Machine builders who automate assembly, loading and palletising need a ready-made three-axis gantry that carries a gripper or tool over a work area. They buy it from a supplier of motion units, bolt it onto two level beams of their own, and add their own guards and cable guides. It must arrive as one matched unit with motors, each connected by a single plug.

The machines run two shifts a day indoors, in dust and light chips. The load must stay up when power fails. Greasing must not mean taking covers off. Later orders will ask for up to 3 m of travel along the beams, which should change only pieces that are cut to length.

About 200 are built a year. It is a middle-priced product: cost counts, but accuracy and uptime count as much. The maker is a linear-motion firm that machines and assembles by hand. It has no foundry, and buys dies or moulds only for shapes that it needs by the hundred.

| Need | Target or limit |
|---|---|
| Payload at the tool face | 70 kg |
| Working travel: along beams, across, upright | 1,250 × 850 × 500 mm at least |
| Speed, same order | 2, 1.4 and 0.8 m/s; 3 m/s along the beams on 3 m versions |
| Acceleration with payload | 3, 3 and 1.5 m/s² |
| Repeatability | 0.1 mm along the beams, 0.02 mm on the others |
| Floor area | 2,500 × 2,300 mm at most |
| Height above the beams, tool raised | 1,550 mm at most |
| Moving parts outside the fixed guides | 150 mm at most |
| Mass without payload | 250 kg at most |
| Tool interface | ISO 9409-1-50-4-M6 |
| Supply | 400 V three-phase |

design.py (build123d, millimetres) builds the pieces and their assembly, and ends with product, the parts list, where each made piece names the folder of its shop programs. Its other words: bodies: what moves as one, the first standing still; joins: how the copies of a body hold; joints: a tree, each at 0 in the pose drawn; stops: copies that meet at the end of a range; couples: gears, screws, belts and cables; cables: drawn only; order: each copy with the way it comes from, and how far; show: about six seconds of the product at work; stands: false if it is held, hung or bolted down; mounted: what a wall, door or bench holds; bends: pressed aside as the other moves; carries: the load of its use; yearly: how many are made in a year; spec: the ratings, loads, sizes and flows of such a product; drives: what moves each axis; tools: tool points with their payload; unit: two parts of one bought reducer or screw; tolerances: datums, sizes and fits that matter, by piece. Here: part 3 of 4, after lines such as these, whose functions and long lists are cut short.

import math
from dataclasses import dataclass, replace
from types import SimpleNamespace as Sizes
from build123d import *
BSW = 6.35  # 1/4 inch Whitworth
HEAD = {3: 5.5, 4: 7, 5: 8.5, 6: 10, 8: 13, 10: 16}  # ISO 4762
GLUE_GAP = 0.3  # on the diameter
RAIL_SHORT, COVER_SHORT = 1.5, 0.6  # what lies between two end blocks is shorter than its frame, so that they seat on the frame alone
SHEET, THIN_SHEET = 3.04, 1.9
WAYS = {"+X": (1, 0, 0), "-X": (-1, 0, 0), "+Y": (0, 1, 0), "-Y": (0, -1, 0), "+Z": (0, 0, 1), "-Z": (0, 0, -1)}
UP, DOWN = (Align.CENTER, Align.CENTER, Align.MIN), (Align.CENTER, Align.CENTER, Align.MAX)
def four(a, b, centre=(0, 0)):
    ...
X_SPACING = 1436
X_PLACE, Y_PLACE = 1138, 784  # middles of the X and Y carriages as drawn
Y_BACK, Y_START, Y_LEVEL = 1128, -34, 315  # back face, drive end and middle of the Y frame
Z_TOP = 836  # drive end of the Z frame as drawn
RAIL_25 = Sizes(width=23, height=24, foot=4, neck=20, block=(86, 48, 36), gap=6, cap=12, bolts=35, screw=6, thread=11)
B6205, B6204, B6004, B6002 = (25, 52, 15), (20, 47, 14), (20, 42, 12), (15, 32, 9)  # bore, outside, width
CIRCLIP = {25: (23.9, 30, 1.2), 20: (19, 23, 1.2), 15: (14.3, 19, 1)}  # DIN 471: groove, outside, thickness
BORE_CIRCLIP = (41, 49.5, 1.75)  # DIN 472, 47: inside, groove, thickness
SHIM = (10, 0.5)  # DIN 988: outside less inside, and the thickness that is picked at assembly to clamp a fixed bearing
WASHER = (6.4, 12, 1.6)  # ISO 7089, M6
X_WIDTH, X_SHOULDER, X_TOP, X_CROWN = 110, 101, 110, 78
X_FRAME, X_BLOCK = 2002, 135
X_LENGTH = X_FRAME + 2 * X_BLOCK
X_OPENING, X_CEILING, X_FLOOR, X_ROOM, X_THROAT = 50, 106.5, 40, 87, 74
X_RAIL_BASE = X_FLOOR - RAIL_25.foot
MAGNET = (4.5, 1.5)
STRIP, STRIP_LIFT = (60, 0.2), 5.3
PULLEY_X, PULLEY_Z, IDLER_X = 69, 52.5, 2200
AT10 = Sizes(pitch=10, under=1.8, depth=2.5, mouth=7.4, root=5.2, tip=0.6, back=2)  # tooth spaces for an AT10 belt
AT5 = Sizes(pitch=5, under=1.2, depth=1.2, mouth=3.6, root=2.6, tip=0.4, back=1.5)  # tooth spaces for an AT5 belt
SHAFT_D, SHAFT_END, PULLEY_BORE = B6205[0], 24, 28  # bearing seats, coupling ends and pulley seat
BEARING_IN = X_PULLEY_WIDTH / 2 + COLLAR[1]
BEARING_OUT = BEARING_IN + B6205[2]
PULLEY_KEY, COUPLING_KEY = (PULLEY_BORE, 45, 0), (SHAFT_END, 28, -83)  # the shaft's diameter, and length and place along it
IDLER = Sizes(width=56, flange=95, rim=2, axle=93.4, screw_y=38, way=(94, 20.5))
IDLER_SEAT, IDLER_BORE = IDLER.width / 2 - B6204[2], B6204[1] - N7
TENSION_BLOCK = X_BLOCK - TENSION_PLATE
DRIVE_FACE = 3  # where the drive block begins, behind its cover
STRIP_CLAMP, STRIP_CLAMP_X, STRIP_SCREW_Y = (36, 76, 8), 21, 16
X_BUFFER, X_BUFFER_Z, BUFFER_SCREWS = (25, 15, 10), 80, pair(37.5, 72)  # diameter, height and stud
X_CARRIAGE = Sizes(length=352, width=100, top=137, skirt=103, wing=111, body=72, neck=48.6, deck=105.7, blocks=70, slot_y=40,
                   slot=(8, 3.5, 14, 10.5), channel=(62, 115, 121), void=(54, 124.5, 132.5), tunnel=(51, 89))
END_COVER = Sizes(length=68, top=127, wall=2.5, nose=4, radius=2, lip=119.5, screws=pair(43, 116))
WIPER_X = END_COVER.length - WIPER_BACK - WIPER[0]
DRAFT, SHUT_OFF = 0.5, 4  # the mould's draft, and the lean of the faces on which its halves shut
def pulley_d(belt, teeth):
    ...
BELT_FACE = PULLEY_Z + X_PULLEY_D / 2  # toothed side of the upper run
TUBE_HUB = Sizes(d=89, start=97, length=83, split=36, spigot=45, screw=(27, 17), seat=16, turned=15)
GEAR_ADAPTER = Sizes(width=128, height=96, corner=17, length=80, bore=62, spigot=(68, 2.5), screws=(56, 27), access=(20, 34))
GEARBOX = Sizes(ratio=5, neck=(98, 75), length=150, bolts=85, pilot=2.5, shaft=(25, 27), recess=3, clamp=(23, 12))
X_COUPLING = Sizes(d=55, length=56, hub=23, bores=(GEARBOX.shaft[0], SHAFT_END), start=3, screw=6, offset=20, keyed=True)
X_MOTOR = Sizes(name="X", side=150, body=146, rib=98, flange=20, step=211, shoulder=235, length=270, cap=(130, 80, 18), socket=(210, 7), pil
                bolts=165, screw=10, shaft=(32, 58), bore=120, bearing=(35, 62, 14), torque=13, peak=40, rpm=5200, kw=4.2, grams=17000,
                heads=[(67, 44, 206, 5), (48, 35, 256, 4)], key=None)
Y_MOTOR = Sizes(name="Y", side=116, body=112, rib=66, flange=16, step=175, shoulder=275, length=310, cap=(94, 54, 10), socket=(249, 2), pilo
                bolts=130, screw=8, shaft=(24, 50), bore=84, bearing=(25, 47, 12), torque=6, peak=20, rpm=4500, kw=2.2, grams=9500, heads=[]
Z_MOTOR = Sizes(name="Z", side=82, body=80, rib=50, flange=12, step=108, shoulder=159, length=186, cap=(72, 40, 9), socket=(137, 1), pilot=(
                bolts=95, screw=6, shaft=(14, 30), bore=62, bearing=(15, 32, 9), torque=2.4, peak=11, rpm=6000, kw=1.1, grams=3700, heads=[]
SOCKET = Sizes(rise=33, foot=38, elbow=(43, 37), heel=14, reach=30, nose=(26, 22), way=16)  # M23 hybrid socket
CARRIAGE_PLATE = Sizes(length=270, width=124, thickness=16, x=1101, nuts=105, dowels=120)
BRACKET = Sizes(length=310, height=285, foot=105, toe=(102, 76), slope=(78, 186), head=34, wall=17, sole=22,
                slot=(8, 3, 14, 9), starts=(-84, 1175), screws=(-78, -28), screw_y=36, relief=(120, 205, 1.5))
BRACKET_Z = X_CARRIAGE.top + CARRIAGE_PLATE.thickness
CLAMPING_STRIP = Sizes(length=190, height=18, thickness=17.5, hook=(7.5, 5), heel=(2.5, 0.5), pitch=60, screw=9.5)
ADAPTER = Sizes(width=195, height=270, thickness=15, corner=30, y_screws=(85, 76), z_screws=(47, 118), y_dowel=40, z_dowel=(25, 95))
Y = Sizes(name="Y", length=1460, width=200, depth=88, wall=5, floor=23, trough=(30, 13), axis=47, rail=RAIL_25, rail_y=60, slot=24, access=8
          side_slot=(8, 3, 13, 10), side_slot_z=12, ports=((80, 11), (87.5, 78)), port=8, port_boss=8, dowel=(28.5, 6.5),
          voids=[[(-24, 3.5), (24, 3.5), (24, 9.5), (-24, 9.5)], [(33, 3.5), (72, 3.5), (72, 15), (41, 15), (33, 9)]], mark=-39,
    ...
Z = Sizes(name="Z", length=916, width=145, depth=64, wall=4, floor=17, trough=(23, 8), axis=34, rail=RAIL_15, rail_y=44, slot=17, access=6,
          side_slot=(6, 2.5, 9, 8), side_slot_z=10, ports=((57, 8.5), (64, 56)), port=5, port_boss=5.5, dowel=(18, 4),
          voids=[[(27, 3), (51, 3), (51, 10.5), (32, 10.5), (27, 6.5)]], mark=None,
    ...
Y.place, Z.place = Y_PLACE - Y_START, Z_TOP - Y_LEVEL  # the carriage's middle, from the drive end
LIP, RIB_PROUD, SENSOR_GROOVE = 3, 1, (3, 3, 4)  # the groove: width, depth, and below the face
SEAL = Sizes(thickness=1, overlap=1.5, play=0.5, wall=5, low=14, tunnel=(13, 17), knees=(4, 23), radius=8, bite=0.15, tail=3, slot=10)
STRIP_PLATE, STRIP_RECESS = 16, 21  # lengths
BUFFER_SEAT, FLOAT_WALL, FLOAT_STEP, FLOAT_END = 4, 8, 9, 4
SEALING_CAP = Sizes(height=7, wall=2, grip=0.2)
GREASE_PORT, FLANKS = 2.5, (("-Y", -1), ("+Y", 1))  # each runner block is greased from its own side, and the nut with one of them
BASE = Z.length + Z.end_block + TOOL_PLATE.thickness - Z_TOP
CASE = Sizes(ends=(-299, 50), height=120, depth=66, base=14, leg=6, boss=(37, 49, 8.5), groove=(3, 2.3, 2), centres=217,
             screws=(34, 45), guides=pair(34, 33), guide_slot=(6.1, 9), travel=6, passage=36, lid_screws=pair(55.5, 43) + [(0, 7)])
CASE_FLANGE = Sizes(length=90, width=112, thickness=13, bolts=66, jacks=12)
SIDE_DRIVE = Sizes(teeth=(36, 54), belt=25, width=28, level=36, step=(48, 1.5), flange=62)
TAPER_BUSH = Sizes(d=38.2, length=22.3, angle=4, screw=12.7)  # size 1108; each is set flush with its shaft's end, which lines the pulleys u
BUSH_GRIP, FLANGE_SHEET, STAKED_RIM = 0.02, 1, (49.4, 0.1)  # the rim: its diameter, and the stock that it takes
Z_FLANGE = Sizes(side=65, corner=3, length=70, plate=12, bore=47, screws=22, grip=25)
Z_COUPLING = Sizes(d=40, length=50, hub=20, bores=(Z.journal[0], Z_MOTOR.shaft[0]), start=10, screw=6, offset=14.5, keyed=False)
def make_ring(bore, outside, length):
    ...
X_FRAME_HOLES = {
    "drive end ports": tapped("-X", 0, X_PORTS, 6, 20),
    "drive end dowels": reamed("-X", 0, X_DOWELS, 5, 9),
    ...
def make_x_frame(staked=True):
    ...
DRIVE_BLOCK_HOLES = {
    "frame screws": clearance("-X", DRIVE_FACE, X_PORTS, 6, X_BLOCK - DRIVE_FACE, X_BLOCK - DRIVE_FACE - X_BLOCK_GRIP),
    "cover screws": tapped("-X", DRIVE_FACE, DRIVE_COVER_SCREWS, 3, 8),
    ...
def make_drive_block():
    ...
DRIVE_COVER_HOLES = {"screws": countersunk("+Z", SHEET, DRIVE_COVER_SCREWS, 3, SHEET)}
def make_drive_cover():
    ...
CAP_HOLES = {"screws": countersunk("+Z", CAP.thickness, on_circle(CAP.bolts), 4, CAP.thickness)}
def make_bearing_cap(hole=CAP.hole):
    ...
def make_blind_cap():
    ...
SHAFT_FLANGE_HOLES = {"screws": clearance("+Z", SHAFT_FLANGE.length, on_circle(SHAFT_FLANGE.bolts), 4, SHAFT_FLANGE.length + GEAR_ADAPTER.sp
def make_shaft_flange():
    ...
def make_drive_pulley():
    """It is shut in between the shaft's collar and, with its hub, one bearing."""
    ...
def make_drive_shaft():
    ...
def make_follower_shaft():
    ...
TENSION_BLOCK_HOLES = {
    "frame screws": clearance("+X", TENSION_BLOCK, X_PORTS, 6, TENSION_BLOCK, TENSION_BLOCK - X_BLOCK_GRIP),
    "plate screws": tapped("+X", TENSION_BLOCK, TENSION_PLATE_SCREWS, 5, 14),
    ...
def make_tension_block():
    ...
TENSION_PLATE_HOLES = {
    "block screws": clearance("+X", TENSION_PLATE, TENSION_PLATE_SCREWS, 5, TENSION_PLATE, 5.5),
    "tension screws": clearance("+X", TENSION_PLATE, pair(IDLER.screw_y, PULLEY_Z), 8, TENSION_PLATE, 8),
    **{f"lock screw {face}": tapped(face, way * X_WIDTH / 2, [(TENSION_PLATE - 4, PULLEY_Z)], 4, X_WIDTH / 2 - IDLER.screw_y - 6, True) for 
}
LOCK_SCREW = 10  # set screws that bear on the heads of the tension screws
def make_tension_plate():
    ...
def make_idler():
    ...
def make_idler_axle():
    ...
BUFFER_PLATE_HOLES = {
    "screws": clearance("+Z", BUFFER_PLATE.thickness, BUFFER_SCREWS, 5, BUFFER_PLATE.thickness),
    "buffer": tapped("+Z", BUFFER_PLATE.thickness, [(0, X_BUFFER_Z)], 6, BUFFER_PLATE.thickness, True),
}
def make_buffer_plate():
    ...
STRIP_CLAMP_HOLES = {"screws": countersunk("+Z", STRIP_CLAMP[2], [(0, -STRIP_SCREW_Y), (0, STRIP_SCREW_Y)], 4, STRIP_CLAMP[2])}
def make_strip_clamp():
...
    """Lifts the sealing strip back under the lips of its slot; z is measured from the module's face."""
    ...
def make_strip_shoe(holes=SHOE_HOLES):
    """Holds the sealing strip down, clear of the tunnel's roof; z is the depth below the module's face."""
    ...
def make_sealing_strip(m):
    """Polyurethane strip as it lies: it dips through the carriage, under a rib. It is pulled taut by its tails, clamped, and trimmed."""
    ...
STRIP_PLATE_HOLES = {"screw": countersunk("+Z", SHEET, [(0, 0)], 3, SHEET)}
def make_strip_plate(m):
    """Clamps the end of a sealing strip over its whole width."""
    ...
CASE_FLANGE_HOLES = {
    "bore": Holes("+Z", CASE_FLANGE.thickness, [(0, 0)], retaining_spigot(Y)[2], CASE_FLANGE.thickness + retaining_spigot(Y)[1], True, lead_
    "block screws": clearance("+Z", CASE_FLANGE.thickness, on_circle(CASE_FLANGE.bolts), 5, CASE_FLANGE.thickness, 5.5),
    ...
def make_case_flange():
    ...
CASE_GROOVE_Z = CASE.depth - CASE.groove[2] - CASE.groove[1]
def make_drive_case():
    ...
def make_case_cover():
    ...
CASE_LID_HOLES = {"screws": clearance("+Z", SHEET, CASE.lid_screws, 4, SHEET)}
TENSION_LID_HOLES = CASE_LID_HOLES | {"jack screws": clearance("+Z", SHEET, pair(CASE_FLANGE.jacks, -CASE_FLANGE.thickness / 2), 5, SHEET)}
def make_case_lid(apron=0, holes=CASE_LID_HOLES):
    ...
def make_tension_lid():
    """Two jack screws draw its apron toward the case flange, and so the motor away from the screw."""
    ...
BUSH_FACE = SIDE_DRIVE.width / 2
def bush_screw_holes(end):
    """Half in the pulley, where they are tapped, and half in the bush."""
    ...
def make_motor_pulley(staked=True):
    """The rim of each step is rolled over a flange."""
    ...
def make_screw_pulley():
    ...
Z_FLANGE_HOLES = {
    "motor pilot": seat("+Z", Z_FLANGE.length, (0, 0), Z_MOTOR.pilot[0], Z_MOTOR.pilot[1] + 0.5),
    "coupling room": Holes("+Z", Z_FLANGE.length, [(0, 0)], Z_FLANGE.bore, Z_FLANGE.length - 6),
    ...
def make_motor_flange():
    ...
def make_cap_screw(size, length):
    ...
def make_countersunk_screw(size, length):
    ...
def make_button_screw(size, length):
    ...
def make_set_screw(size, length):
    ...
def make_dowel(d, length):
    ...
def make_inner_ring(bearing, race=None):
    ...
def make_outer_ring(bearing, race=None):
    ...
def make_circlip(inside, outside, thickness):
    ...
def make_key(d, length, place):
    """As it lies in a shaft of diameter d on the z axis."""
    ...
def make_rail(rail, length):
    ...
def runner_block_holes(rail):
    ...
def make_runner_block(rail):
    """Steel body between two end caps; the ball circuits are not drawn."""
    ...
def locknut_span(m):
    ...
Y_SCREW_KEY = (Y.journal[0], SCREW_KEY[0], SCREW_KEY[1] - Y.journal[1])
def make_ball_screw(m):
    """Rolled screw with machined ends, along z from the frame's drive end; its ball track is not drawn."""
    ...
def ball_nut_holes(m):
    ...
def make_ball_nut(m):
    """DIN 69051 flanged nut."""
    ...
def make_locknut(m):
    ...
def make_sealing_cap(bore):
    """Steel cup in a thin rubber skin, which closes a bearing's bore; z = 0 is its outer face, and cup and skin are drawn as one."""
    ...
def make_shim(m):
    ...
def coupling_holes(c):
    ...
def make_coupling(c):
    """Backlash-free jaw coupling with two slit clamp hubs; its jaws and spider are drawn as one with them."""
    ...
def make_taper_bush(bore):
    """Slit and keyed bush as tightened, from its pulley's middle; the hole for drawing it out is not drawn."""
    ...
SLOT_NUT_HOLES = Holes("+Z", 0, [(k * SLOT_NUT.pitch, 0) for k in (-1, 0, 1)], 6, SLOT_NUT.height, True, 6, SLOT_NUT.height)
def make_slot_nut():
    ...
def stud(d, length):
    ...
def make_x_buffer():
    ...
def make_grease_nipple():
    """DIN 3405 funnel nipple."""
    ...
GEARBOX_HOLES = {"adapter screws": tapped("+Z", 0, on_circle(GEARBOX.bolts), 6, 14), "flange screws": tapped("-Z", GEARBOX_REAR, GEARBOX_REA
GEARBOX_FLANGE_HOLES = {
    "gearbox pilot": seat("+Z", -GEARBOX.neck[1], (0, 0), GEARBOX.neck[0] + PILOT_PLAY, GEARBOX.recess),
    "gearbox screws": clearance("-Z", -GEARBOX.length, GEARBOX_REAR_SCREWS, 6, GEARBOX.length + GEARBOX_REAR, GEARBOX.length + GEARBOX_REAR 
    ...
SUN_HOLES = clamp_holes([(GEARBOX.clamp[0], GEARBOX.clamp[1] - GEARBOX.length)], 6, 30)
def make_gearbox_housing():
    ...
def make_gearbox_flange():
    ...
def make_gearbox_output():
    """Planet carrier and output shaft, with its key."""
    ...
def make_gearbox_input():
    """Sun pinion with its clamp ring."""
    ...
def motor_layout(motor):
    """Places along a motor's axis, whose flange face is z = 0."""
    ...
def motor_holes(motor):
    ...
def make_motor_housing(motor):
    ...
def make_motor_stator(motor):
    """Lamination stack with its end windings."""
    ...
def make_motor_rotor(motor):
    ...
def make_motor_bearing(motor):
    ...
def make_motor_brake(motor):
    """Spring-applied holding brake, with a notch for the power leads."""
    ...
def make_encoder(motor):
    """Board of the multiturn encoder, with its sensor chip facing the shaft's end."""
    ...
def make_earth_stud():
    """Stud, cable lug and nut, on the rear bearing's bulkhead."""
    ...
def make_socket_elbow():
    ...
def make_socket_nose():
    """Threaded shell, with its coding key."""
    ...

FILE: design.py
def make_socket_insert():
    d, length = SOCKET.nose
    with BuildPart() as insert:
        with Locations((0, 0, -6)):
            Cylinder(d / 2 - 3.6, length - 11, align=DOWN)
            with PolarLocations(5.5, 8):
                Cylinder(0.8, length - 7, align=DOWN)
    return insert.part


# ---------------------------------------------------------------- where the pieces stand
def frame_at(origin, x_dir, z_dir):
    return Location(Plane(origin, WAYS[x_dir], WAYS[z_dir]))


def within(*levels):
    """Every place of the last list, in every place of those before it."""
    places = [Location()]
    for level in levels:
        places = [outer * inner for outer in places for inner in (level if isinstance(level, list) else [level])]
    return places


def placed(piece, *levels):
    return [place * piece for place in within(*levels)]


def lifts(*heights):
    return [Pos(0, 0, z) for z in heights]


def spots_at(spots, z):
    return [Pos(x, y, z) for x, y in spots]


HALF_TURN, FLIP = Rot(0, 0, 180), Rot(180, 0, 0)
X_MODULES = [Pos(0, y, BASE) for y in (0, X_SPACING)]
X_CARRIAGES = within(X_MODULES, Pos(X_PLACE, 0, 0))
X_CARRIAGE_ENDS = within(X_CARRIAGES, [HALF_TURN, Location()], Pos(X_CARRIAGE.length / 2, 0, 0))
X_FRAME_ENDS = within(X_MODULES, [frame_at((X_BLOCK, 0, 0), "+Y", "+X"), frame_at((X_BLOCK + X_FRAME, 0, 0), "-Y", "-X")])
TENSION_BLOCKS = within(X_MODULES, Pos(X_BLOCK + X_FRAME, 0, 0))
TENSION_PLATES = within(TENSION_BLOCKS, Pos(TENSION_BLOCK, 0, 0))
DRIVE_COVERS = within(X_MODULES, frame_at((DRIVE_FACE, 0, 0), "-Y", "-X"))
PULLEYS = within(X_MODULES, frame_at((PULLEY_X, 0, PULLEY_Z), "+X", "+Y"))
IDLERS = within(X_MODULES, frame_at((IDLER_X, 0, PULLEY_Z), "+X", "+Y"))
CAPS = within(PULLEYS, Pos(0, 0, X_WIDTH / 2))
BOTH_WAYS = [FLIP, Location()]
SHAFT_FLANGE_AT = PULLEYS[1] * FLIP * Pos(0, 0, X_WIDTH / 2)
STRIP_CLAMPS = within(X_MODULES, spots_at([(STRIP_CLAMP_X, 0), (X_LENGTH - STRIP_CLAMP_X, 0)], X_TOP + STRIP[1]))
HUB_TURN = Rot(0, TUBE_HUB.turned, 0)
TUBE_HUBS = [X_MODULES[0] * Pos(PULLEY_X, TUBE_HUB.start, PULLEY_Z) * HUB_TURN * frame_at((0, 0, 0), "-Z", "+Y"),
             X_MODULES[1] * Pos(PULLEY_X, -TUBE_HUB.start, PULLEY_Z) * HUB_TURN * frame_at((0, 0, 0), "+Z", "-Y")]
GEAR_ADAPTER_AT = X_MODULES[0] * frame_at((PULLEY_X, -X_WIDTH / 2, PULLEY_Z), "+X", "-Y")
GEARBOX_AT = GEAR_ADAPTER_AT * Pos(0, 0, GEAR_ADAPTER.length) * Rot(0, 180, 0)
X_MOTOR.at = GEARBOX_AT * Pos(0, 0, -GEARBOX.length)

CARRIAGE_PLATES = within(X_MODULES, Pos(CARRIAGE_PLATE.x, 0, X_CARRIAGE.top))
BRACKETS = [Pos(Y_BACK, y, BASE + BRACKET_Z) for y in BRACKET.starts]
Y.at = frame_at((Y_BACK, Y_START, BASE + Y_LEVEL), "+Y", "+X")
STRIP_MIDDLES = [start + BRACKET.length / 2 + way * CLAMPING_STRIP.pitch - Y_START for start, way in zip(BRACKET.starts, (1, -1))]
CLAMPING_STRIPS = within(Y.at, [Pos(x, 0, 0) for x in STRIP_MIDDLES], [HALF_TURN, Location()], Pos(0, Y.width / 2, 0))
ADAPTER_AT = Y.at * Pos(Y.place, 0, Y.depth + RIB_PROUD + Y.plate[1])
Z_BACK = ADAPTER_AT.position.X + ADAPTER.thickness + Z.plate[1] + RIB_PROUD + Z.depth
Z.at = frame_at((Z_BACK, Y_PLACE, BASE + Z_TOP), "-Z", "-X")
for m in (Y, Z):
    m.carriage_at = m.at * Pos(m.place, 0, 0)
    m.carriage_ends = within(m.carriage_at, [HALF_TURN, Location()], Pos(m.carriage / 2, 0, 0))
    m.plate_at = m.carriage_at * Pos(0, 0, m.depth + RIB_PROUD)
    m.drive_at, m.far_at = m.at * HALF_TURN, m.at * Pos(m.length, 0, 0)
    m.screw_at = m.at * frame_at((0, 0, m.axis), "+Y", "+X")
    m.nut_at = m.screw_at * Pos(0, 0, m.place + m.carriage / 2) * Rot(0, 180, 0)
    m.fixed_at = m.screw_at * Pos(0, 0, -m.shoulder - m.fixed[2])
    m.floating_at = within(m.screw_at, lifts(*[m.length + FLOAT_STEP + k * m.floating[2] for k in range(3)]))  # two bearings, then the circlip
    m.buffers = within(m.screw_at, lifts(-BUFFER_SEAT, m.length - m.buffer[1]))
    m.deflectors = within(m.carriage_ends, spots_at([(0, y) for y in rail_lines(m)], m.depth))
    m.shoes = within(m.deflectors, FLIP)
    m.strip_plates = within([m.drive_at, m.far_at], spots_at([(STRIP_PLATE / 2, y) for y in rail_lines(m)], m.depth - LIP - SEAL.bite))
CASE_FLANGE_AT = Y.at * frame_at((-Y.drive_block, 0, Y.axis), "+Z", "-X")
CASE_AT = CASE_FLANGE_AT * Pos(0, 0, CASE_FLANGE.thickness)
CASE_LIDS = within(CASE_AT, [frame_at((CASE.ends[0], 0, 0), "-Y", "-X"), frame_at((CASE.ends[1], 0, 0), "+Y", "+X")])
Y_MOTOR.at = CASE_AT * Pos(-CASE.centres, 0, 0) * Rot(0, 0, 90)
MOTOR_PULLEY_AT, SCREW_PULLEY_AT = within([Y_MOTOR.at, CASE_AT * Rot(0, 0, 90)], Pos(0, 0, SIDE_DRIVE.level))
Z_FLANGE_AT = Z.at * frame_at((-Z.drive_block, 0, Z.axis), "+Y", "-X")
Z_COUPLING.at, X_COUPLING.at = Z_FLANGE_AT * Pos(0, 0, Z_COUPLING.start), GEARBOX_AT * Pos(0, 0, X_COUPLING.start)
TOOL_PLATE_AT = Z.far_at * frame_at((Z.end_block, 0, Z.depth / 2), "+Y", "+X")
Z_MOTOR.at = Z_FLANGE_AT * Pos(0, 0, Z_FLANGE.length) * Rot(0, 180, 0)
MOTORS = (X_MOTOR, Y_MOTOR, Z_MOTOR)
for motor in MOTORS:
    motor.socket_at = motor.at * Pos(*motor_layout(motor).socket)
    motor.earth_at = motor.at * Pos(motor_layout(motor).ring, 0, motor_layout(motor).bulkhead)
    motor.nose_at = motor.socket_at * Pos(0, SOCKET.rise, -SOCKET.reach)
    motor.bearings = within(motor.at, lifts(motor_layout(motor).front_bearing, motor_layout(motor).rear_bearing))


def both(function):
    """The places that a function gives for Y and for Z."""
    return function(Y) + function(Z)


if __name__ == "__main__":
    rail_places = lambda m: within(m.at, spots_at([(RAIL_SHORT, y) for y in rail_lines(m)], m.floor - m.rail.foot))
    block_places = lambda m: within(m.carriage_at, spots_at(block_spots(m), m.floor - m.rail.foot))
    seal_places = lambda m: within(m.at, spots_at([(0, y) for y in rail_lines(m)], 0))
    push_screws = lambda m: within(m.carriage_at, carriage_holes(m)["push screws"].places(m.push.wall + m.push.gap - m.push.length))
    x_dowels = [p for at in X_MODULES for p in within(at, Pos(X_BLOCK, 0, 0), X_FRAME_HOLES["drive end dowels"].places(8) + X_FRAME_HOLES["tension end dowels"].places(8))]
    x_block_screws = [p for at, block in zip(X_MODULES, TENSION_BLOCKS) for p in within(at, DRIVE_BLOCK_HOLES["frame screws"].seats()) + within(block, TENSION_BLOCK_HOLES["frame screws"].seats())]
    lock_screws = [TENSION_PLATE_HOLES[f"lock screw {face}"].places((X_WIDTH - HEAD[8]) / 2 - IDLER.screw_y - LOCK_SCREW)[0] for face, _ in FLANKS]
    cover_screws = [Location(Plane((END_COVER.wall + (z - X_CARRIAGE.skirt) * math.tan(math.radians(DRAFT)) + 0.03, y, z), z_dir=(1, 0, 0))) for y, z in END_COVER.screws]
    assembly = Compound(children=[
        *placed(make_x_frame(), X_MODULES, Pos(X_BLOCK, 0, 0)),  # X frame
        *placed(make_rail(RAIL_25, X_FRAME - 2 * RAIL_SHORT), X_MODULES, Pos(X_BLOCK + RAIL_SHORT, 0, X_RAIL_BASE)),  # X rail
        *placed(make_magnet_strip(), X_MODULES, spots_at([(X_LENGTH / 2, way * (X_OPENING + MAGNET[0] - 0.6) / 2) for way in (-1, 1)], X_TOP)),  # Magnet strip
        *placed(make_dowel(5, 16), x_dowels),  # X block dowel
        *placed(make_cap_screw(6, 60), x_block_screws),  # X block screw
        *placed(make_drive_block(), X_MODULES),  # Drive block
        *placed(make_drive_cover(), DRIVE_COVERS),  # Drive cover
        *placed(make_countersunk_screw(3, 8), DRIVE_COVERS, DRIVE_COVER_HOLES["screws"].seats()),  # Drive cover screw
        *placed(make_drive_pulley(), PULLEYS),  # Drive pulley
        PULLEYS[0] * make_drive_shaft(),  # Drive shaft-1
        PULLEYS[1] * make_follower_shaft(),  # Follower shaft-1
        *placed(make_key(*PULLEY_KEY), PULLEYS),  # Key
        PULLEYS[0] * make_key(*COUPLING_KEY),  # Coupling key-1
        *placed(make_inner_ring(B6205), PULLEYS, BOTH_WAYS, lifts(BEARING_IN)),  # Pulley bearing inner
        *placed(make_outer_ring(B6205), PULLEYS, BOTH_WAYS, lifts(BEARING_IN)),  # Pulley bearing outer
        *placed(make_circlip(*CIRCLIP[SHAFT_D]), PULLEYS, BOTH_WAYS, lifts(BEARING_OUT)),  # Shaft circlip
        CAPS[0] * make_bearing_cap(),  # Bearing cap-1
        CAPS[1] * make_blind_cap(),  # Blind cap-1
        *placed(make_countersunk_screw(4, 16), CAPS, CAP_HOLES["screws"].seats()),  # Cap screw
        SHAFT_FLANGE_AT * make_shaft_flange(),  # Shaft flange-1
        *placed(make_cap_screw(4, 25), SHAFT_FLANGE_AT, SHAFT_FLANGE_HOLES["screws"].seats()),  # Shaft flange screw
        *placed(make_tension_block(), TENSION_BLOCKS),  # Tension block
        *placed(make_tension_plate(), TENSION_PLATES),  # Tension plate
        *placed(make_cap_screw(5, 20), TENSION_PLATES, TENSION_PLATE_HOLES["block screws"].seats()),  # Tension plate screw
        *placed(make_cap_screw(8, 70), TENSION_PLATES, TENSION_PLATE_HOLES["tension screws"].seats()),  # Tension screw
        *placed(make_set_screw(4, LOCK_SCREW), TENSION_PLATES, lock_screws),  # Lock screw
        *placed(make_idler(), IDLERS),  # Idler
        *placed(make_idler_axle(), IDLERS),  # Idler axle
        *placed(make_inner_ring(B6204), IDLERS, BOTH_WAYS, lifts(IDLER_SEAT)),  # Idler bearing inner
        *placed(make_outer_ring(B6204), IDLERS, BOTH_WAYS, lifts(IDLER_SEAT)),  # Idler bearing outer
        *placed(make_circlip(*BORE_CIRCLIP), IDLERS, BOTH_WAYS, lifts(IDLER_SEAT - BORE_CIRCLIP[2])),  # Idler circlip
        *placed(make_circlip(*CIRCLIP[B6204[0]]), IDLERS, BOTH_WAYS, lifts(IDLER.width / 2)),  # Axle circlip
        *placed(make_buffer_plate(), X_FRAME_ENDS),  # Buffer plate
        *placed(make_cap_screw(5, 20), X_FRAME_ENDS, BUFFER_PLATE_HOLES["screws"].seats()),  # Buffer plate screw
        *placed(make_x_buffer(), X_FRAME_ENDS, BUFFER_PLATE_HOLES["buffer"].seats()),  # X buffer
        *placed(make_x_belt(), PULLEYS),  # X belt
        *placed(make_cover_strip(), X_MODULES),  # Cover strip
        *placed(make_strip_clamp(), STRIP_CLAMPS),  # Strip clamp
        *placed(make_countersunk_screw(4, 16), STRIP_CLAMPS, STRIP_CLAMP_HOLES["screws"].seats()),  # Strip clamp screw

        *placed(make_x_carriage(), X_CARRIAGES),  # X carriage
        *placed(make_runner_block(RAIL_25), X_CARRIAGES, spots_at(X_BLOCK_SPOTS, X_RAIL_BASE)),  # X runner block
        *placed(make_cap_screw(6, 20), X_CARRIAGES, X_CARRIAGE_HOLES["runner block screws"].seats()),  # X runner screw
        *placed(make_grease_nipple(), X_CARRIAGES, X_CARRIAGE_HOLES["grease nipples"].seats()),  # X grease nipple
        *placed(make_belt_clamp(), X_CARRIAGE_ENDS),  # Belt clamp
        *placed(make_cap_screw(6, 20), X_CARRIAGE_ENDS, BELT_CLAMP_HOLES["screws"].seats()),  # Belt clamp screw
        *placed(make_belt_keeper(), X_CARRIAGES, lifts(BELT_FACE + AT10.back)),  # Belt keeper
        *placed(make_strip_ramp(), X_CARRIAGE_ENDS),  # Strip ramp
        *placed(make_cap_screw(3, 10), X_CARRIAGE_ENDS, RAMP_HOLES["screws"].seats()),  # Ramp screw
        *placed(make_end_cover(), X_CARRIAGE_ENDS),  # End cover

        *placed(make_wiper(), X_CARRIAGE_ENDS, frame_at((WIPER_X, 0, X_TOP + STRIP[1]), "+Y", "+X")),  # Wiper
        *placed(make_cap_screw(3, 10), X_CARRIAGE_ENDS, cover_screws),  # End cover screw
        *placed(make_slot_nut(), CARRIAGE_PLATES, spots_at(SLOT_NUT_SPOTS, -X_CARRIAGE.slot[1])),  # Slot nut

        X_MODULES[0] * frame_at((PULLEY_X, TUBE_HUB.start + TUBE_HUB.length, PULLEY_Z), "+X", "+Y") * make_tube(),  # Connecting tube-1
        *placed(make_tube_hub(), TUBE_HUBS),  # Tube hub
        *placed(make_hub_shell(), TUBE_HUBS),  # Hub shell
        *placed(make_cap_screw(8, 30), TUBE_HUBS, SHELL_HOLES["screws"].seats()),  # Hub screw
        GEAR_ADAPTER_AT * make_gear_adapter(),  # Gear adapter-1
        *placed(make_cap_screw(6, 60), GEAR_ADAPTER_AT, GEAR_ADAPTER_HOLES["block screws"].seats()),  # Gear adapter screw
        *placed(make_cap_screw(6, 30), GEAR_ADAPTER_AT, GEAR_ADAPTER_HOLES["gearbox screws"].seats()),  # Gearbox screw
        X_COUPLING.at * make_coupling(X_COUPLING),  # X coupling-1
        *placed(make_cap_screw(X_COUPLING.screw, 20), X_COUPLING.at, coupling_holes(X_COUPLING)["heads"].seats()),  # X coupling screw
        GEARBOX_AT * make_gearbox_housing(),  # Gearbox housing-1
        GEARBOX_AT * make_gearbox_output(),  # Gearbox output-1
        GEARBOX_AT * make_gearbox_input(),  # Gearbox input-1
        *placed(make_cap_screw(6, 20), GEARBOX_AT, SUN_HOLES["heads"].seats()),  # Clamp ring screw
        GEARBOX_AT * make_gearbox_flange(),  # Gearbox flange-1
        *placed(make_cap_screw(6, 30), GEARBOX_AT, GEARBOX_FLANGE_HOLES["gearbox screws"].seats()),  # Gearbox flange screw

        *placed(make_carriage_plate(), CARRIAGE_PLATES),  # Carriage plate
        *placed(make_cap_screw(6, 20), CARRIAGE_PLATES, CARRIAGE_PLATE_HOLES["carriage screws"].seats()),  # Carriage plate screw
        *placed(make_cap_screw(8, 20), CARRIAGE_PLATES, CARRIAGE_PLATE_HOLES["bracket screws"].seats()),  # Bracket screw
        *placed(make_dowel(6, 16), CARRIAGE_PLATES, CARRIAGE_PLATE_HOLES["dowels"].places(8)),  # Bracket dowel
        *placed(make_dowel(6, 20), CARRIAGE_PLATES, CARRIAGE_PLATE_HOLES["carriage dowels"].places(8)),  # Carriage dowel
        *placed(make_angle_bracket(), BRACKETS),  # Angle bracket
        *placed(make_dowel(6, 20), BRACKETS, BRACKET_HOLES["module dowel"].places(10.5)),  # Module dowel
        *placed(make_clamping_strip(), CLAMPING_STRIPS),  # Clamping strip
        *placed(make_cap_screw(6, 20), CLAMPING_STRIPS, CLAMPING_STRIP_HOLES["screws"].seats()),  # Clamping strip screw

        Y.at * make_frame(Y),  # Y frame-1
        *placed(make_rail(Y.rail, Y.length - 2 * RAIL_SHORT), rail_places(Y)),  # Y rail
        Y.at * make_cover_plate(Y),  # Y cover plate-1
        *placed(make_sealing_strip(Y), seal_places(Y)),  # Y sealing strip
        *placed(make_strip_plate(Y), Y.strip_plates),  # Y strip plate
        Y.drive_at * make_drive_end(Y),  # Y drive end-1
        Y.far_at * make_far_end(Y),  # Y far end-1
        *placed(make_cap_screw(Y.port, 55), Y.drive_at, drive_end_holes(Y)["frame screws"].seats()),  # Y drive end screw
        *placed(make_cap_screw(Y.port, 40), Y.far_at, far_end_holes(Y)["frame screws"].seats()),  # Y end screw
        *placed(make_ring(Y.passage, Y.buffer[0] - GLUE_GAP, Y.buffer[1] + BUFFER_SEAT), Y.buffers),  # Y buffer
        Y.screw_at * make_ball_screw(Y),  # Y ball screw-1
        Y.nut_at * make_ball_nut(Y),  # Y ball nut-1
        *placed(make_cap_screw(Y.nut.screw, 30), Y.nut_at, ball_nut_holes(Y).seats()),  # Y nut screw
        Y.fixed_at * make_inner_ring(Y.fixed, Y.screw_d + 2),  # Y fixed bearing inner-1
        Y.fixed_at * make_outer_ring(Y.fixed, Y.screw_d + 2),  # Y fixed bearing outer-1
        Y.fixed_at * Pos(0, 0, -Y.locknut[1]) * make_locknut(Y),  # Y locknut-1
        Y.fixed_at * Pos(0, 0, -SHIM[1]) * make_shim(Y),  # Y shim-1
        *placed(make_inner_ring(Y.floating), Y.floating_at[:2]),  # Y floating bearing inner
        *placed(make_outer_ring(Y.floating), Y.floating_at[:2]),  # Y floating bearing outer
        Y.floating_at[2] * make_circlip(*CIRCLIP[Y.floating[0]]),  # Y screw circlip-1
        Y.screw_at * Pos(0, 0, Y.length + Y.end_block) * make_sealing_cap(Y.floating[1]),  # Sealing cap-1
        Y.carriage_at * make_carriage(Y),  # Y carriage-1
        *placed(make_runner_block(Y.rail), block_places(Y)),  # Y runner block
        *placed(make_cap_screw(Y.rail.screw, 16), Y.carriage_at, carriage_holes(Y)["runner block screws"].seats()),  # Y runner screw
        *placed(make_set_screw(Y.push.screw, Y.push.length), push_screws(Y)),  # Y push screw
        Y.plate_at * make_connection_plate(Y),  # Y connection plate-1
        *placed(make_cap_screw(Y.rib_screw, 25), Y.plate_at, connection_plate_holes(Y)["carriage screws"].seats()),  # Y plate screw

        Z.at * make_frame(Z),  # Z frame-1
        *placed(make_rail(Z.rail, Z.length - 2 * RAIL_SHORT), rail_places(Z)),  # Z rail
        Z.at * make_cover_plate(Z),  # Z cover plate-1
        *placed(make_sealing_strip(Z), seal_places(Z)),  # Z sealing strip
        *placed(make_strip_plate(Z), Z.strip_plates),  # Z strip plate
        Z.drive_at * make_drive_end(Z),  # Z drive end-1
        Z.far_at * make_far_end(Z),  # Z far end-1
        *placed(make_cap_screw(Z.port, 50), Z.drive_at, drive_end_holes(Z)["frame screws"].seats()),  # Z drive end screw
        *placed(make_cap_screw(Z.port, 40), Z.far_at, far_end_holes(Z)["frame screws"].seats()),  # Z end screw
        *placed(make_ring(Z.passage, Z.buffer[0] - GLUE_GAP, Z.buffer[1] + BUFFER_SEAT), Z.buffers),  # Z buffer
        Z.screw_at * make_ball_screw(Z),  # Z ball screw-1
        Z.nut_at * make_ball_nut(Z),  # Z ball nut-1
        *placed(make_cap_screw(Z.nut.screw, 20), Z.nut_at, ball_nut_holes(Z).seats()),  # Z nut screw
        Z.fixed_at * make_inner_ring(Z.fixed, Z.screw_d + 2),  # Z fixed bearing inner-1
        Z.fixed_at * make_outer_ring(Z.fixed, Z.screw_d + 2),  # Z fixed bearing outer-1
        Z.fixed_at * Pos(0, 0, -Z.locknut[1]) * make_locknut(Z),  # Z locknut-1
        Z.fixed_at * Pos(0, 0, -SHIM[1]) * make_shim(Z),  # Z shim-1
        *placed(make_inner_ring(Z.floating), Z.floating_at[:2]),  # Z floating bearing inner
        *placed(make_outer_ring(Z.floating), Z.floating_at[:2]),  # Z floating bearing outer
        Z.floating_at[2] * make_circlip(*CIRCLIP[Z.floating[0]]),  # Z screw circlip-1
        Z.carriage_at * make_carriage(Z),  # Z carriage-1
        *placed(make_runner_block(Z.rail), block_places(Z)),  # Z runner block
        *placed(make_cap_screw(Z.rail.screw, 10), Z.carriage_at, carriage_holes(Z)["runner block screws"].seats()),  # Z runner screw
        *placed(make_set_screw(Z.push.screw, Z.push.length), push_screws(Z)),  # Z push screw
        Z.plate_at * make_connection_plate(Z),  # Z connection plate-1
        *placed(make_cap_screw(Z.rib_screw, 25), Z.plate_at, connection_plate_holes(Z)["carriage screws"].seats()),  # Z plate screw

        *placed(make_dowel(4, 12), both(lambda m: within(m.drive_at, drive_end_holes(m)["dowels"].places(6)))),  # End dowel
        *placed(make_cap_screw(3, 30), both(lambda m: within(m.drive_at, drive_end_holes(m)["cover plate screws"].seats()))),  # Cover plate screw
        *placed(make_dowel(3, 12), both(lambda m: within(m.far_at, far_end_holes(m)["cover plate pins"].places(6)))),  # Cover plate pin
        *placed(make_countersunk_screw(3, 10), both(lambda m: m.strip_plates), STRIP_PLATE_HOLES["screw"].seats()),  # Sealing strip screw
        *placed(make_strip_shoe(), both(lambda m: m.shoes)),  # Strip shoe
        *placed(make_cap_screw(3, 10), both(lambda m: m.shoes), SHOE_HOLES["screws"].seats()),  # Shoe screw
        *placed(make_strip_deflector(), both(lambda m: m.deflectors)),  # Strip deflector
        *placed(make_cap_screw(3, 10), both(lambda m: m.deflectors), DEFLECTOR_HOLES["screws"].seats()),  # Deflector screw
        *placed(make_grease_nipple(), both(lambda m: within(m.carriage_at, [p for face, _ in FLANKS for p in carriage_holes(m)[f"grease nipples {face}"].seats()]))),  # Grease nipple
        *placed(make_dowel(6, 16), both(lambda m: within(m.carriage_at, carriage_holes(m)["dowels"].places(8)))),  # Plate dowel
        ADAPTER_AT * make_adapter_plate(),  # Adapter plate-1
        *placed(make_dowel(6, 16), both(lambda m: within(m.plate_at, connection_plate_holes(m)["adapter dowels"].places(8)))),  # Adapter dowel
        *placed(make_cap_screw(8, 20), ADAPTER_AT, ADAPTER_HOLES["Y plate screws"].seats() + ADAPTER_HOLES["Z plate screws"].seats()),  # Adapter screw

        CASE_FLANGE_AT * make_case_flange(),  # Case flange-1
        *placed(make_cap_screw(5, 16), CASE_FLANGE_AT, CASE_FLANGE_HOLES["block screws"].seats()),  # Case flange screw
        *placed(make_dowel(6, 16), CASE_FLANGE_AT, CASE_FLANGE_HOLES["guide dowels"].places(8)),  # Guide dowel
        CASE_AT * make_drive_case(),  # Drive case-1
        *placed(make_ring(*WASHER), CASE_AT, spots_at(four(*CASE.screws), CASE.base)),  # Case washer
        *placed(make_cap_screw(6, 25), CASE_AT, spots_at(four(*CASE.screws), CASE.base + WASHER[2])),  # Case screw
        CASE_AT * Pos(0, 0, CASE_GROOVE_Z + (CASE.groove[1] - THIN_SHEET) / 2) * make_case_cover(),  # Case cover-1
        CASE_LIDS[0] * make_case_lid(),  # Case lid-1
        CASE_LIDS[1] * make_tension_lid(),  # Tension lid-1
        *placed(make_cap_screw(5, 20), CASE_LIDS[1], TENSION_LID_HOLES["jack screws"].seats()),  # Jack screw
        *placed(make_button_screw(4, 12), CASE_LIDS, CASE_LID_HOLES["screws"].seats()),  # Lid screw
        MOTOR_PULLEY_AT * make_motor_pulley(),  # Motor pulley-1
        *placed(make_ring(SIDE_DRIVE.step[0], SIDE_DRIVE.flange, FLANGE_SHEET), MOTOR_PULLEY_AT, BOTH_WAYS, lifts(SIDE_DRIVE.width / 2)),  # Pulley flange
        MOTOR_PULLEY_AT * make_taper_bush(Y_MOTOR.shaft[0]),  # Motor bush-1
        SCREW_PULLEY_AT * make_screw_pulley(),  # Screw pulley-1
        SCREW_PULLEY_AT * make_taper_bush(Y.journal[0]),  # Screw bush-1
        *placed(make_set_screw(BSW, TAPER_BUSH.screw), [MOTOR_PULLEY_AT, SCREW_PULLEY_AT], bush_screw_holes(BUSH_FACE).seats()),  # Bush screw
        Y.screw_at * make_key(*Y_SCREW_KEY),  # Screw key-1
        CASE_AT * Pos(-CASE.centres, 0, SIDE_DRIVE.level) * make_belt(AT5, *[pulley_d(AT5, teeth) for teeth in SIDE_DRIVE.teeth], CASE.centres, SIDE_DRIVE.belt),  # Side drive belt-1
        Z_FLANGE_AT * make_motor_flange(),  # Motor flange-1
        *placed(make_cap_screw(5, 35), Z_FLANGE_AT, Z_FLANGE_HOLES["block screws"].seats()),  # Motor flange screw
        Z_COUPLING.at * make_coupling(Z_COUPLING),  # Z coupling-1
        *placed(make_cap_screw(Z_COUPLING.screw, 16), Z_COUPLING.at, coupling_holes(Z_COUPLING)["heads"].seats()),  # Z coupling screw
        TOOL_PLATE_AT * make_tool_plate(),  # Tool plate-1
        *placed(make_cap_screw(8, 20), TOOL_PLATE_AT, TOOL_PLATE_HOLES["block screws"].seats()),  # Tool plate screw

        X_MOTOR.at * make_motor_housing(X_MOTOR),  # X motor housing-1
        X_MOTOR.at * make_motor_stator(X_MOTOR),  # X motor stator-1
        X_MOTOR.at * make_motor_rotor(X_MOTOR),  # X motor rotor-1
        X_MOTOR.at * make_motor_brake(X_MOTOR),  # X motor brake-1
        X_MOTOR.at * make_encoder(X_MOTOR),  # X motor encoder-1
        X_MOTOR.earth_at * make_earth_stud(),  # X motor earth stud-1
        *placed(make_motor_bearing(X_MOTOR), X_MOTOR.bearings),  # X motor bearing
        X_MOTOR.socket_at * make_socket_elbow(),  # X socket elbow-1
        X_MOTOR.nose_at * make_socket_nose(),  # X socket nose-1
        X_MOTOR.nose_at * make_socket_insert(),  # X socket insert-1
        *placed(make_cap_screw(X_MOTOR.screw, 35), X_MOTOR.at, motor_holes(X_MOTOR).seats()),  # X motor screw

        Y_MOTOR.at * make_motor_housing(Y_MOTOR),  # Y motor housing-1
        Y_MOTOR.at * make_motor_stator(Y_MOTOR),  # Y motor stator-1
        Y_MOTOR.at * make_motor_rotor(Y_MOTOR),  # Y motor rotor-1
        Y_MOTOR.at * make_motor_brake(Y_MOTOR),  # Y motor brake-1
        Y_MOTOR.at * make_encoder(Y_MOTOR),  # Y motor encoder-1
        Y_MOTOR.earth_at * make_earth_stud(),  # Y motor earth stud-1
        *placed(make_motor_bearing(Y_MOTOR), Y_MOTOR.bearings),  # Y motor bearing
        Y_MOTOR.socket_at * make_socket_elbow(),  # Y socket elbow-1
        Y_MOTOR.nose_at * make_socket_nose(),  # Y socket nose-1
        Y_MOTOR.nose_at * make_socket_insert(),  # Y socket insert-1
        *placed(make_cap_screw(Y_MOTOR.screw, 30), Y_MOTOR.at, motor_holes(Y_MOTOR).seats()),  # Y motor screw

        Z_MOTOR.at * make_motor_housing(Z_MOTOR),  # Z motor housing-1
        Z_MOTOR.at * make_motor_stator(Z_MOTOR),  # Z motor stator-1
        Z_MOTOR.at * make_motor_rotor(Z_MOTOR),  # Z motor rotor-1
        Z_MOTOR.at * make_motor_brake(Z_MOTOR),  # Z motor brake-1
        Z_MOTOR.at * make_encoder(Z_MOTOR),  # Z motor encoder-1
        Z_MOTOR.earth_at * make_earth_stud(),  # Z motor earth stud-1
        *placed(make_motor_bearing(Z_MOTOR), Z_MOTOR.bearings),  # Z motor bearing
        Z_MOTOR.socket_at * make_socket_elbow(),  # Z socket elbow-1
        Z_MOTOR.nose_at * make_socket_nose(),  # Z socket nose-1
        Z_MOTOR.nose_at * make_socket_insert(),  # Z socket insert-1
        *placed(make_cap_screw(Z_MOTOR.screw, 20), Z_MOTOR.at, motor_holes(Z_MOTOR).seats()),  # Z motor screw
    ])


# ---------------------------------------------------------------- the product
BRIGHT, GREY, BLACK = "anodised aluminium", "#5c5f60 anodised aluminium", "#2c2d2d anodised aluminium"
PROFILE, PLATE = "aluminium 6063-T6", "aluminium 6061-T6"


def made(material, finish, *names, **more):
    return {name: {"folder": name.lower().replace(" ", "_"), "material": material, "finish": finish, **more} for name in names}


def standard(code, *names, **more):
    return {name: {"bought": code, **more} for name in names}


def unit(code, material, finish, **more):
    return {"bought": code, "material": material, "finish": finish, **more}


def steel_part(code, **more):
    return unit(code, "bearing steel 100Cr6", "steel", **more)


def circlip(code):
    return unit(code, "spring steel", "blackened steel", flexible=True)


def motor_pieces(motor):
    code = f"synchronous servo motor {motor.side} mm, 400 V {motor.kw} kW, {motor.torque} Nm, {motor.rpm} rpm at most, with thermal protector, 24 V brake, multiturn encoder and M23 socket"
    share = lambda part: round(part * motor.grams)
    return {
        f"{motor.name} motor housing": unit(code, "aluminium A380", "#2a2b2a paint", grams=share(0.25)),
        f"{motor.name} motor stator": unit(code, "electrical steel M270-35A", "copper", grams=share(0.4)),
        f"{motor.name} motor rotor": unit(code, "steel C45", "steel", grams=share(0.19)),
        f"{motor.name} motor brake": unit(code, "steel C45", "zinc steel", grams=share(0.11)),
        f"{motor.name} motor bearing": steel_part(code, grams=share(0.012)),
        f"{motor.name} motor encoder": unit(code, "FR4", "green plastic", grams=20),
        f"{motor.name} motor earth stud": unit(code, "brass C360", "brass"),
        f"{motor.name} socket elbow": unit(code, "zinc", "#2a2b2a paint", grams=110),
        f"{motor.name} socket nose": unit(code, "brass C360", "nickel", grams=40),
        f"{motor.name} socket insert": unit(code, "PBT-GF30 V0", "black plastic", grams=8),
    }


def screw_module_pieces(m):
    n, size = m.name, 25 if m.rail is RAIL_25 else 15
    screw = f"ball screw {m.screw_d} x {m.lead} T7 with flanged nut and machined ends"
    fixed = "double-row angular contact bearing {} x {} x {}".format(*m.fixed)
    floating = "BEARING 6004" if m is Y else "BEARING 6002"
    thread = lambda male, start, end: [{"male": male, "d": m.fixed[0], "pitch": 1, "from": [0, 0, start], "to": [0, 0, end]}]
    return {
        **made(PROFILE, BRIGHT, f"{n} cover plate", f"{n} carriage", f"{n} connection plate"),
        **made(PLATE, GREY, f"{n} drive end", f"{n} far end"),
        **made("aluminium 5052-H32", GREY, f"{n} strip plate"),
        **standard(f"ISO4026 M{m.push.screw}x{m.push.length}", f"{n} push screw"),
        f"{n} rail": steel_part(f"ball rail size {size} with dovetail foot, {m.length - 2 * RAIL_SHORT:g} long"),
        f"{n} runner block": steel_part(f"ball runner block size {size}, slim, 2% preload", grams=500 if m is Y else 150, threads=runner_block_holes(m.rail).threads()),
        f"{n} ball screw": steel_part(screw, threads=thread(True, *locknut_span(m))),
        f"{n} ball nut": steel_part(screw),
        f"{n} fixed bearing inner": steel_part(fixed),
        f"{n} fixed bearing outer": steel_part(fixed),
        f"{n} locknut": unit(f"slotted locknut M{m.fixed[0]}x1", "steel C45", "blackened steel", threads=thread(False, 0, m.locknut[1])),
        **standard(floating, f"{n} floating bearing inner", f"{n} floating bearing outer"),
        f"{n} shim": unit(f"shim ring DIN 988 {m.fixed[1] - SHIM[0]}x{m.fixed[1]}x{SHIM[1]}", "spring steel", "steel"),
        f"{n} screw circlip": circlip(f"circlip DIN 471 {m.floating[0]}"),
        f"{n} buffer": unit(f"polyurethane spring sleeve {m.buffer[0]} x {m.passage} x {m.buffer[1] + BUFFER_SEAT}, 95 Shore A", "TPU", "#b8862c plastic"),
        f"{n} sealing strip": unit(f"reinforced polyurethane strip {seal_width(m)} x {SEAL.thickness}, cut to length", "TPU", "black plastic", flexible=True),
    }


GEARBOX_CODE = f"planetary gearbox {GEARBOX.ratio}:1, 100 Nm, 160 Nm peak, with clamp ring"
HUB_CODE = f"line shaft coupling {TUBE_HUB.d} with half-shell clamp, 160 Nm"
PIECES = {
    **made(PROFILE, BRIGHT, "X frame", "Y frame", "Z frame", set=True),
    **made(PROFILE, BRIGHT, "X carriage", "Belt clamp", "Angle bracket", "Clamping strip"),
    **made(PROFILE, GREY, "Drive block", "Tension block", "Strip clamp"),
    **made(PROFILE, BLACK, "Drive case"),
    **made(PLATE, BRIGHT, "Carriage plate", "Adapter plate", "Connecting tube", "Drive pulley", "Idler", "Screw pulley", "Shaft flange"),
    **made("steel C45", "blackened steel", "Motor pulley", set=True),
    **made("structural steel S355", "zinc steel", "Buffer plate"),
    **made(PLATE, GREY, "Bearing cap", "Blind cap", "Tension plate", "Case flange", "Tool plate"),
    **made(PLATE, BLACK, "Gear adapter", "Motor flange"),
    **made("aluminium 5052-H32", GREY, "Drive cover"),
    **made("aluminium 5052-H32", BLACK, "Case cover", "Case lid", "Tension lid"),
    **made("aluminium 5052-H32", "aluminium", "Belt keeper"),
    **made("steel C45", "steel", "Drive shaft", "Follower shaft", "Idler axle"),
    **made("ABS", "#55585a plastic", "End cover"),
    **made("acetal (POM)", "white plastic", "Strip ramp", "Strip deflector", "Strip shoe"),
    **made("felt", "black felt", "Wiper"),
    **screw_module_pieces(Y), **screw_module_pieces(Z),
    **motor_pieces(X_MOTOR), **motor_pieces(Y_MOTOR), **motor_pieces(Z_MOTOR),
    "X rail": steel_part(f"ball rail size 25 with dovetail foot, {X_FRAME - 2 * RAIL_SHORT:g} long"),
    "X runner block": steel_part("ball runner block size 25, slim, 2% preload", grams=500, threads=runner_block_holes(RAIL_25).threads()),
    "X belt": unit("toothed belt 50 AT10, polyurethane with steel cords, cut to length", "TPU", "#3a3a3a plastic", flexible=True, grams=1300),
    "Side drive belt": unit("toothed belt 25 AT5-660", "TPU", "#3a3a3a plastic", flexible=True, grams=55),
    "Cover strip": unit("stainless cover strip 60 x 0.2, cut to length", "stainless spring steel 301", "stainless steel", flexible=True),
    "Magnet strip": unit("self-adhesive magnet strip 4 x 1.5, cut to length", "rubber", "black rubber"),
    "X buffer": unit("polyurethane buffer 25 x 15 with M6 stud", "TPU", "#b8862c plastic", threads=stud(6, X_BUFFER[2])),
    "Key": unit("parallel key DIN 6885 A 8x7x45", "steel C45", "steel"),
    "Coupling key": unit("parallel key DIN 6885 A 8x7x28", "steel C45", "steel"),
    "Screw key": unit("parallel key DIN 6885 A 5x5x20", "steel C45", "steel"),
    "Sealing cap": unit(f"sealing cap {Y.floating[1]} x {SEALING_CAP.height}", "rubber NBR", "black rubber"),
    "Shaft circlip": circlip("circlip DIN 471 25"),
    "Axle circlip": circlip("circlip DIN 471 20"),
    "Idler circlip": circlip("circlip DIN 472 47"),
    "Slot nut": unit("slot nut bar 3 x M6 for an 8 mm slot, with spring ball", "steel C45", "zinc steel", threads=SLOT_NUT_HOLES.threads()),
    **dict.fromkeys(("Grease nipple", "X grease nipple"), unit("grease nipple DIN 3405 M6", "steel C45", "zinc steel", threads=stud(6, 5))),
    "Tube hub": unit(HUB_CODE, PLATE, "aluminium", threads=HUB_HOLES["screws"].threads()),
    "Hub shell": unit(HUB_CODE, PLATE, "aluminium"),
    "X coupling": unit("jaw coupling 55 with keyed clamp hubs 25 and 24, 75 Nm, 150 Nm peak", PLATE, "aluminium", threads=coupling_holes(X_COUPLING)["threads"].threads()),
    "Z coupling": unit("jaw coupling 40 with clamp hubs 12 and 14, 17 Nm", PLATE, "aluminium", threads=coupling_holes(Z_COUPLING)["threads"].threads()),
    "Motor bush": unit("taper bush 1108, bore 24 with keyway", "cast iron", "blackened steel"),
    "Screw bush": unit("taper bush 1108, bore 16 with keyway", "cast iron", "blackened steel"),
    "Bush screw": unit("set screw 1/4 BSW x 1/2, of a taper bush", "alloy steel 42CrMo4", "blackened steel", threads=stud(BSW, TAPER_BUSH.screw)),
    "Pulley flange": unit(f"timing pulley flange {SIDE_DRIVE.flange} x {SIDE_DRIVE.step[0]}", "steel DC01", "zinc steel"),
    "Gearbox housing": unit(GEARBOX_CODE, "aluminium A380", "#2f3131 paint", grams=1600, threads=[thread for holes in GEARBOX_HOLES.values() for thread in holes.threads()]),
    "Gearbox flange": unit("motor adapter kit 150, pilot 130, bolt circle 165", PLATE, "#2f3131 paint", threads=GEARBOX_FLANGE_HOLES["motor screws"].threads()),
    "Gearbox output": unit(GEARBOX_CODE, "case-hardening steel 16MnCr5", "steel", grams=1400),
    "Gearbox input": unit(GEARBOX_CODE, "case-hardening steel 16MnCr5", "steel", grams=900, threads=SUN_HOLES["threads"].threads()),
    **standard("BEARING 6205", "Pulley bearing inner", "Pulley bearing outer"),
    **standard("BEARING 6204", "Idler bearing inner", "Idler bearing outer"),
    **standard("ISO2338 3x12", "Cover plate pin"),
    **standard("ISO2338 4x12", "End dowel"),
    **standard("ISO2338 5x16", "X block dowel"),
    **standard("ISO2338 6x16", "Bracket dowel", "Plate dowel", "Adapter dowel", "Guide dowel"),
    **standard("ISO2338 6x20", "Carriage dowel", "Module dowel"),
    **standard("ISO4026 M4x10", "Lock screw", finish="blackened steel"),
    **standard("ISO7089 M6", "Case washer"),
    **standard("ISO7380 M4x12", "Lid screw", finish="zinc steel"),
    **standard("ISO10642 M3x8", "Drive cover screw", finish="#5c5f60 paint"),
    **standard("ISO10642 M3x10", "Sealing strip screw", finish="#5c5f60 paint"),
    **standard("ISO10642 M4x16", "Cap screw", "Strip clamp screw", finish="#5c5f60 paint"),
    **standard("ISO4762 M3x10", "Ramp screw", "End cover screw", "Deflector screw", "Shoe screw"),
    **standard("ISO4762 M3x30", "Cover plate screw"),
    **standard("ISO4762 M4x10", "Z runner screw"),
    **standard("ISO4762 M4x25", "Shaft flange screw", finish="zinc steel"),
    **standard("ISO4762 M5x16", "Case flange screw"),
    **standard("ISO4762 M5x20", "Tension plate screw", "Buffer plate screw", "Jack screw"),
    **standard("ISO4762 M5x35", "Motor flange screw"),
    **standard("ISO4762 M5x40", "Z end screw", finish="zinc steel"),
    **standard("ISO4762 M5x50", "Z drive end screw", finish="zinc steel"),
    **standard("ISO4762 M6x16", "Y runner screw", "Z coupling screw"),
    **standard("ISO4762 M6x20", "X runner screw", "Belt clamp screw", "Z nut screw", "X coupling screw", "Clamp ring screw"),
    **standard("ISO4762 M6x20", "Carriage plate screw", "Clamping strip screw", "Z motor screw", finish="zinc steel"),
    **standard("ISO4762 M6x25", "Z plate screw", "Case screw"),
    **standard("ISO4762 M6x30", "Gearbox screw", "Gearbox flange screw"),
    **standard("ISO4762 M6x60", "X block screw", "Gear adapter screw"),
    **standard("ISO4762 M8x20", "Bracket screw", "Adapter screw", "Tool plate screw", finish="zinc steel"),
    **standard("ISO4762 M8x25", "Y plate screw"),
    **standard("ISO4762 M8x30", "Hub screw", "Y nut screw"),
    **standard("ISO4762 M8x30", "Y motor screw", finish="blackened steel"),
    **standard("ISO4762 M8x40", "Y end screw"),
    **standard("ISO4762 M8x55", "Y drive end screw", finish="zinc steel"),
    **standard("ISO4762 M8x70", "Tension screw"),
    **standard("ISO4762 M10x35", "X motor screw", finish="blackened steel"),
}


def lot(name, size=1, k=0):
    """The k-th lot of so many copies of a piece."""
    return [f"{name}-{k * size + i + 1}" for i in range(size)]


def one(name, k=0):
    return lot(name, 1, k)[0]


def rings(name, k=0):
    return [one(f"{name} inner", k), one(f"{name} outer", k)]


def put(copies, way=None, travel=0):
    return {"put": copies, "from": list(WAYS.get(way, way)), "travel": travel} if way else {"put": copies}


def threaded(copies):
    return {"put": copies, "in_place": "threaded"}


def built(name, steps, way, travel):
    """A sub-assembly, and the step that fits it."""
    return [{"group": name, "steps": steps}, put([f"@{name}"], way, travel)]


def members(steps):
    return [copy for step in steps for copy in (members(step["steps"]) if "group" in step else step["put"]) if copy[0] != "@"]


def without(copies, *others):
    return [copy for copy in copies if not any(copy in other for other in others)]


def pointing(place, way):
    return tuple(round(v, 4) for v in (place * Pos(*WAYS[way])).position - place.position)


def motor_copies(motor):
    parts = ("motor housing", "motor stator", "motor rotor", "motor brake", "motor encoder", "motor earth stud", "socket elbow", "socket nose", "socket insert")
    return [one(f"{motor.name} {part}") for part in parts] + lot(f"{motor.name} motor bearing", 2)


def motor_steps(motor):
    way = pointing(motor.at, "-Z")
    return [put(motor_copies(motor), way, 80), put(lot(f"{motor.name} motor screw", 4), way, 45)]


X_SHAFTS, X_CAPS = ("Drive shaft-1", "Follower shaft-1"), ("Bearing cap-1", "Blind cap-1")


def x_carriage_steps(k):
    ends = [step for e, way in enumerate(X_ENDS) for step in (
        put([one("Belt clamp", 2 * k + e)], way, 80), put(lot("Belt clamp screw", 2, 2 * k + e), way, 30), put([one("Slot nut", 4 * k + e), one("Slot nut", 4 * k + e + 2)], way, 160))]
    return [put([one("X carriage", k)]), put(lot("X runner block", 2, k), "-Z", 30), put(lot("X runner screw", 8, k), "+Z", 80), put(lot("X grease nipple", 2, k), "+Y", 25), *ends]


def keeper_steps(k):
    """Once both ends of the belt lie in the clamps' teeth, the keeper is laid on its back through the frame's opening, and pushed home."""
    ramps = [step for e, way in enumerate(X_ENDS) for step in (put([one("Strip ramp", 2 * k + e)], "+Z", 40), put(lot("Ramp screw", 2, 2 * k + e), way, 40))]
    return [{"put": [one("Belt keeper", k)], "path": [[X_CARRIAGE.length + 10, 0, 0], [0, 0, 45]]}, *ramps]


def end_cover_steps(k):
    return [step for e, way in enumerate(X_ENDS) for step in (
        *built(f"end cover {2 * k + e + 1}", [put([one("End cover", 2 * k + e)]), put([one("Wiper", 2 * k + e)], "-Z", 30)], "+Z", 40),
        put(lot("End cover screw", 2, 2 * k + e), way, 90))]

def buffer_steps(n, way):
    return [put([one("Buffer plate", n)], way, 20), put(lot("Buffer plate screw", 2, n), way, 25), put([one("X buffer", n)], way, 20)]


def x_module_steps(k):
    near, far = 2 * k, 2 * k + 1
    drive_head = [
        put([one("Drive block", k)]), put(rings("Pulley bearing", near), "+Y", 120), put([one("Drive pulley", k)], "-X", 130),
        *built(f"shaft {k + 1}", [put([X_SHAFTS[k]]), put([one("Key", k)], "+X", 15)], "+Y", 200),
        put(rings("Pulley bearing", far), "+Y", 110), put([one("Shaft circlip", far)], "+Y", 90),
        put([one("Shaft circlip", near)], "-Y", 90), put([X_CAPS[k]], "+Y", 90), put(lot("Cap screw", 4, k), "+Y", 25), *buffer_steps(near, "+X")]
    if k:
        drive_head += [put(["Shaft flange-1"], "-Y", 90), put(lot("Shaft flange screw", 4), "-Y", 35)]
    idler = [
        put([one("Idler", k)]), put([one("Idler circlip", near)], "-Y", 30), put([one("Idler circlip", far)], "+Y", 30), put(rings("Idler bearing", near), "-Y", 30),
        put(rings("Idler bearing", far), "+Y", 30), put([one("Idler axle", k)], "+Y", 100), put([one("Axle circlip", near)], "-Y", 30), put([one("Axle circlip", far)], "+Y", 30)]
    return [
        # Each rail is laid in while the frame's beads stand upright, and they are then rolled down over its foot
        put([one("X rail", k)], "+Z", 90), put(lot("Magnet strip", 2, k), "+Z", 20),
        *built(f"X carriage {k + 1}", x_carriage_steps(k), "+X", 1250),
        put(lot("X block dowel", 2, near), "-X", 20), put(lot("X block dowel", 2, far), "+X", 20),
        *built(f"drive head {k + 1}", drive_head, "-X", 60), put(lot("X block screw", 4, near), "-X", 160),
        *built(f"tension head {k + 1}", [put([one("Tension block", k)]), *buffer_steps(far, "-X")], "+X", 60), put(lot("X block screw", 4, far), "+X", 150),
        *built(f"idler {k + 1}", idler, "+X", 130), threaded([one("X belt", k)]), *keeper_steps(k),
        put([one("Tension plate", k)], "+X", 30), put(lot("Tension plate screw", 4, k), "+X", 35), put(lot("Tension screw", 2, k), "+X", 90),
        put([one("Lock screw", near)], "-Y", 15), put([one("Lock screw", far)], "+Y", 15),
        put([one("Drive cover", k)], "-X", 20), put(lot("Drive cover screw", 4, k), "-X", 15),
        threaded([one("Cover strip", k)]), put(lot("Strip clamp", 2, k), "+Z", 20), put(lot("Strip clamp screw", 4, k), "+Z", 25), *end_cover_steps(k)]
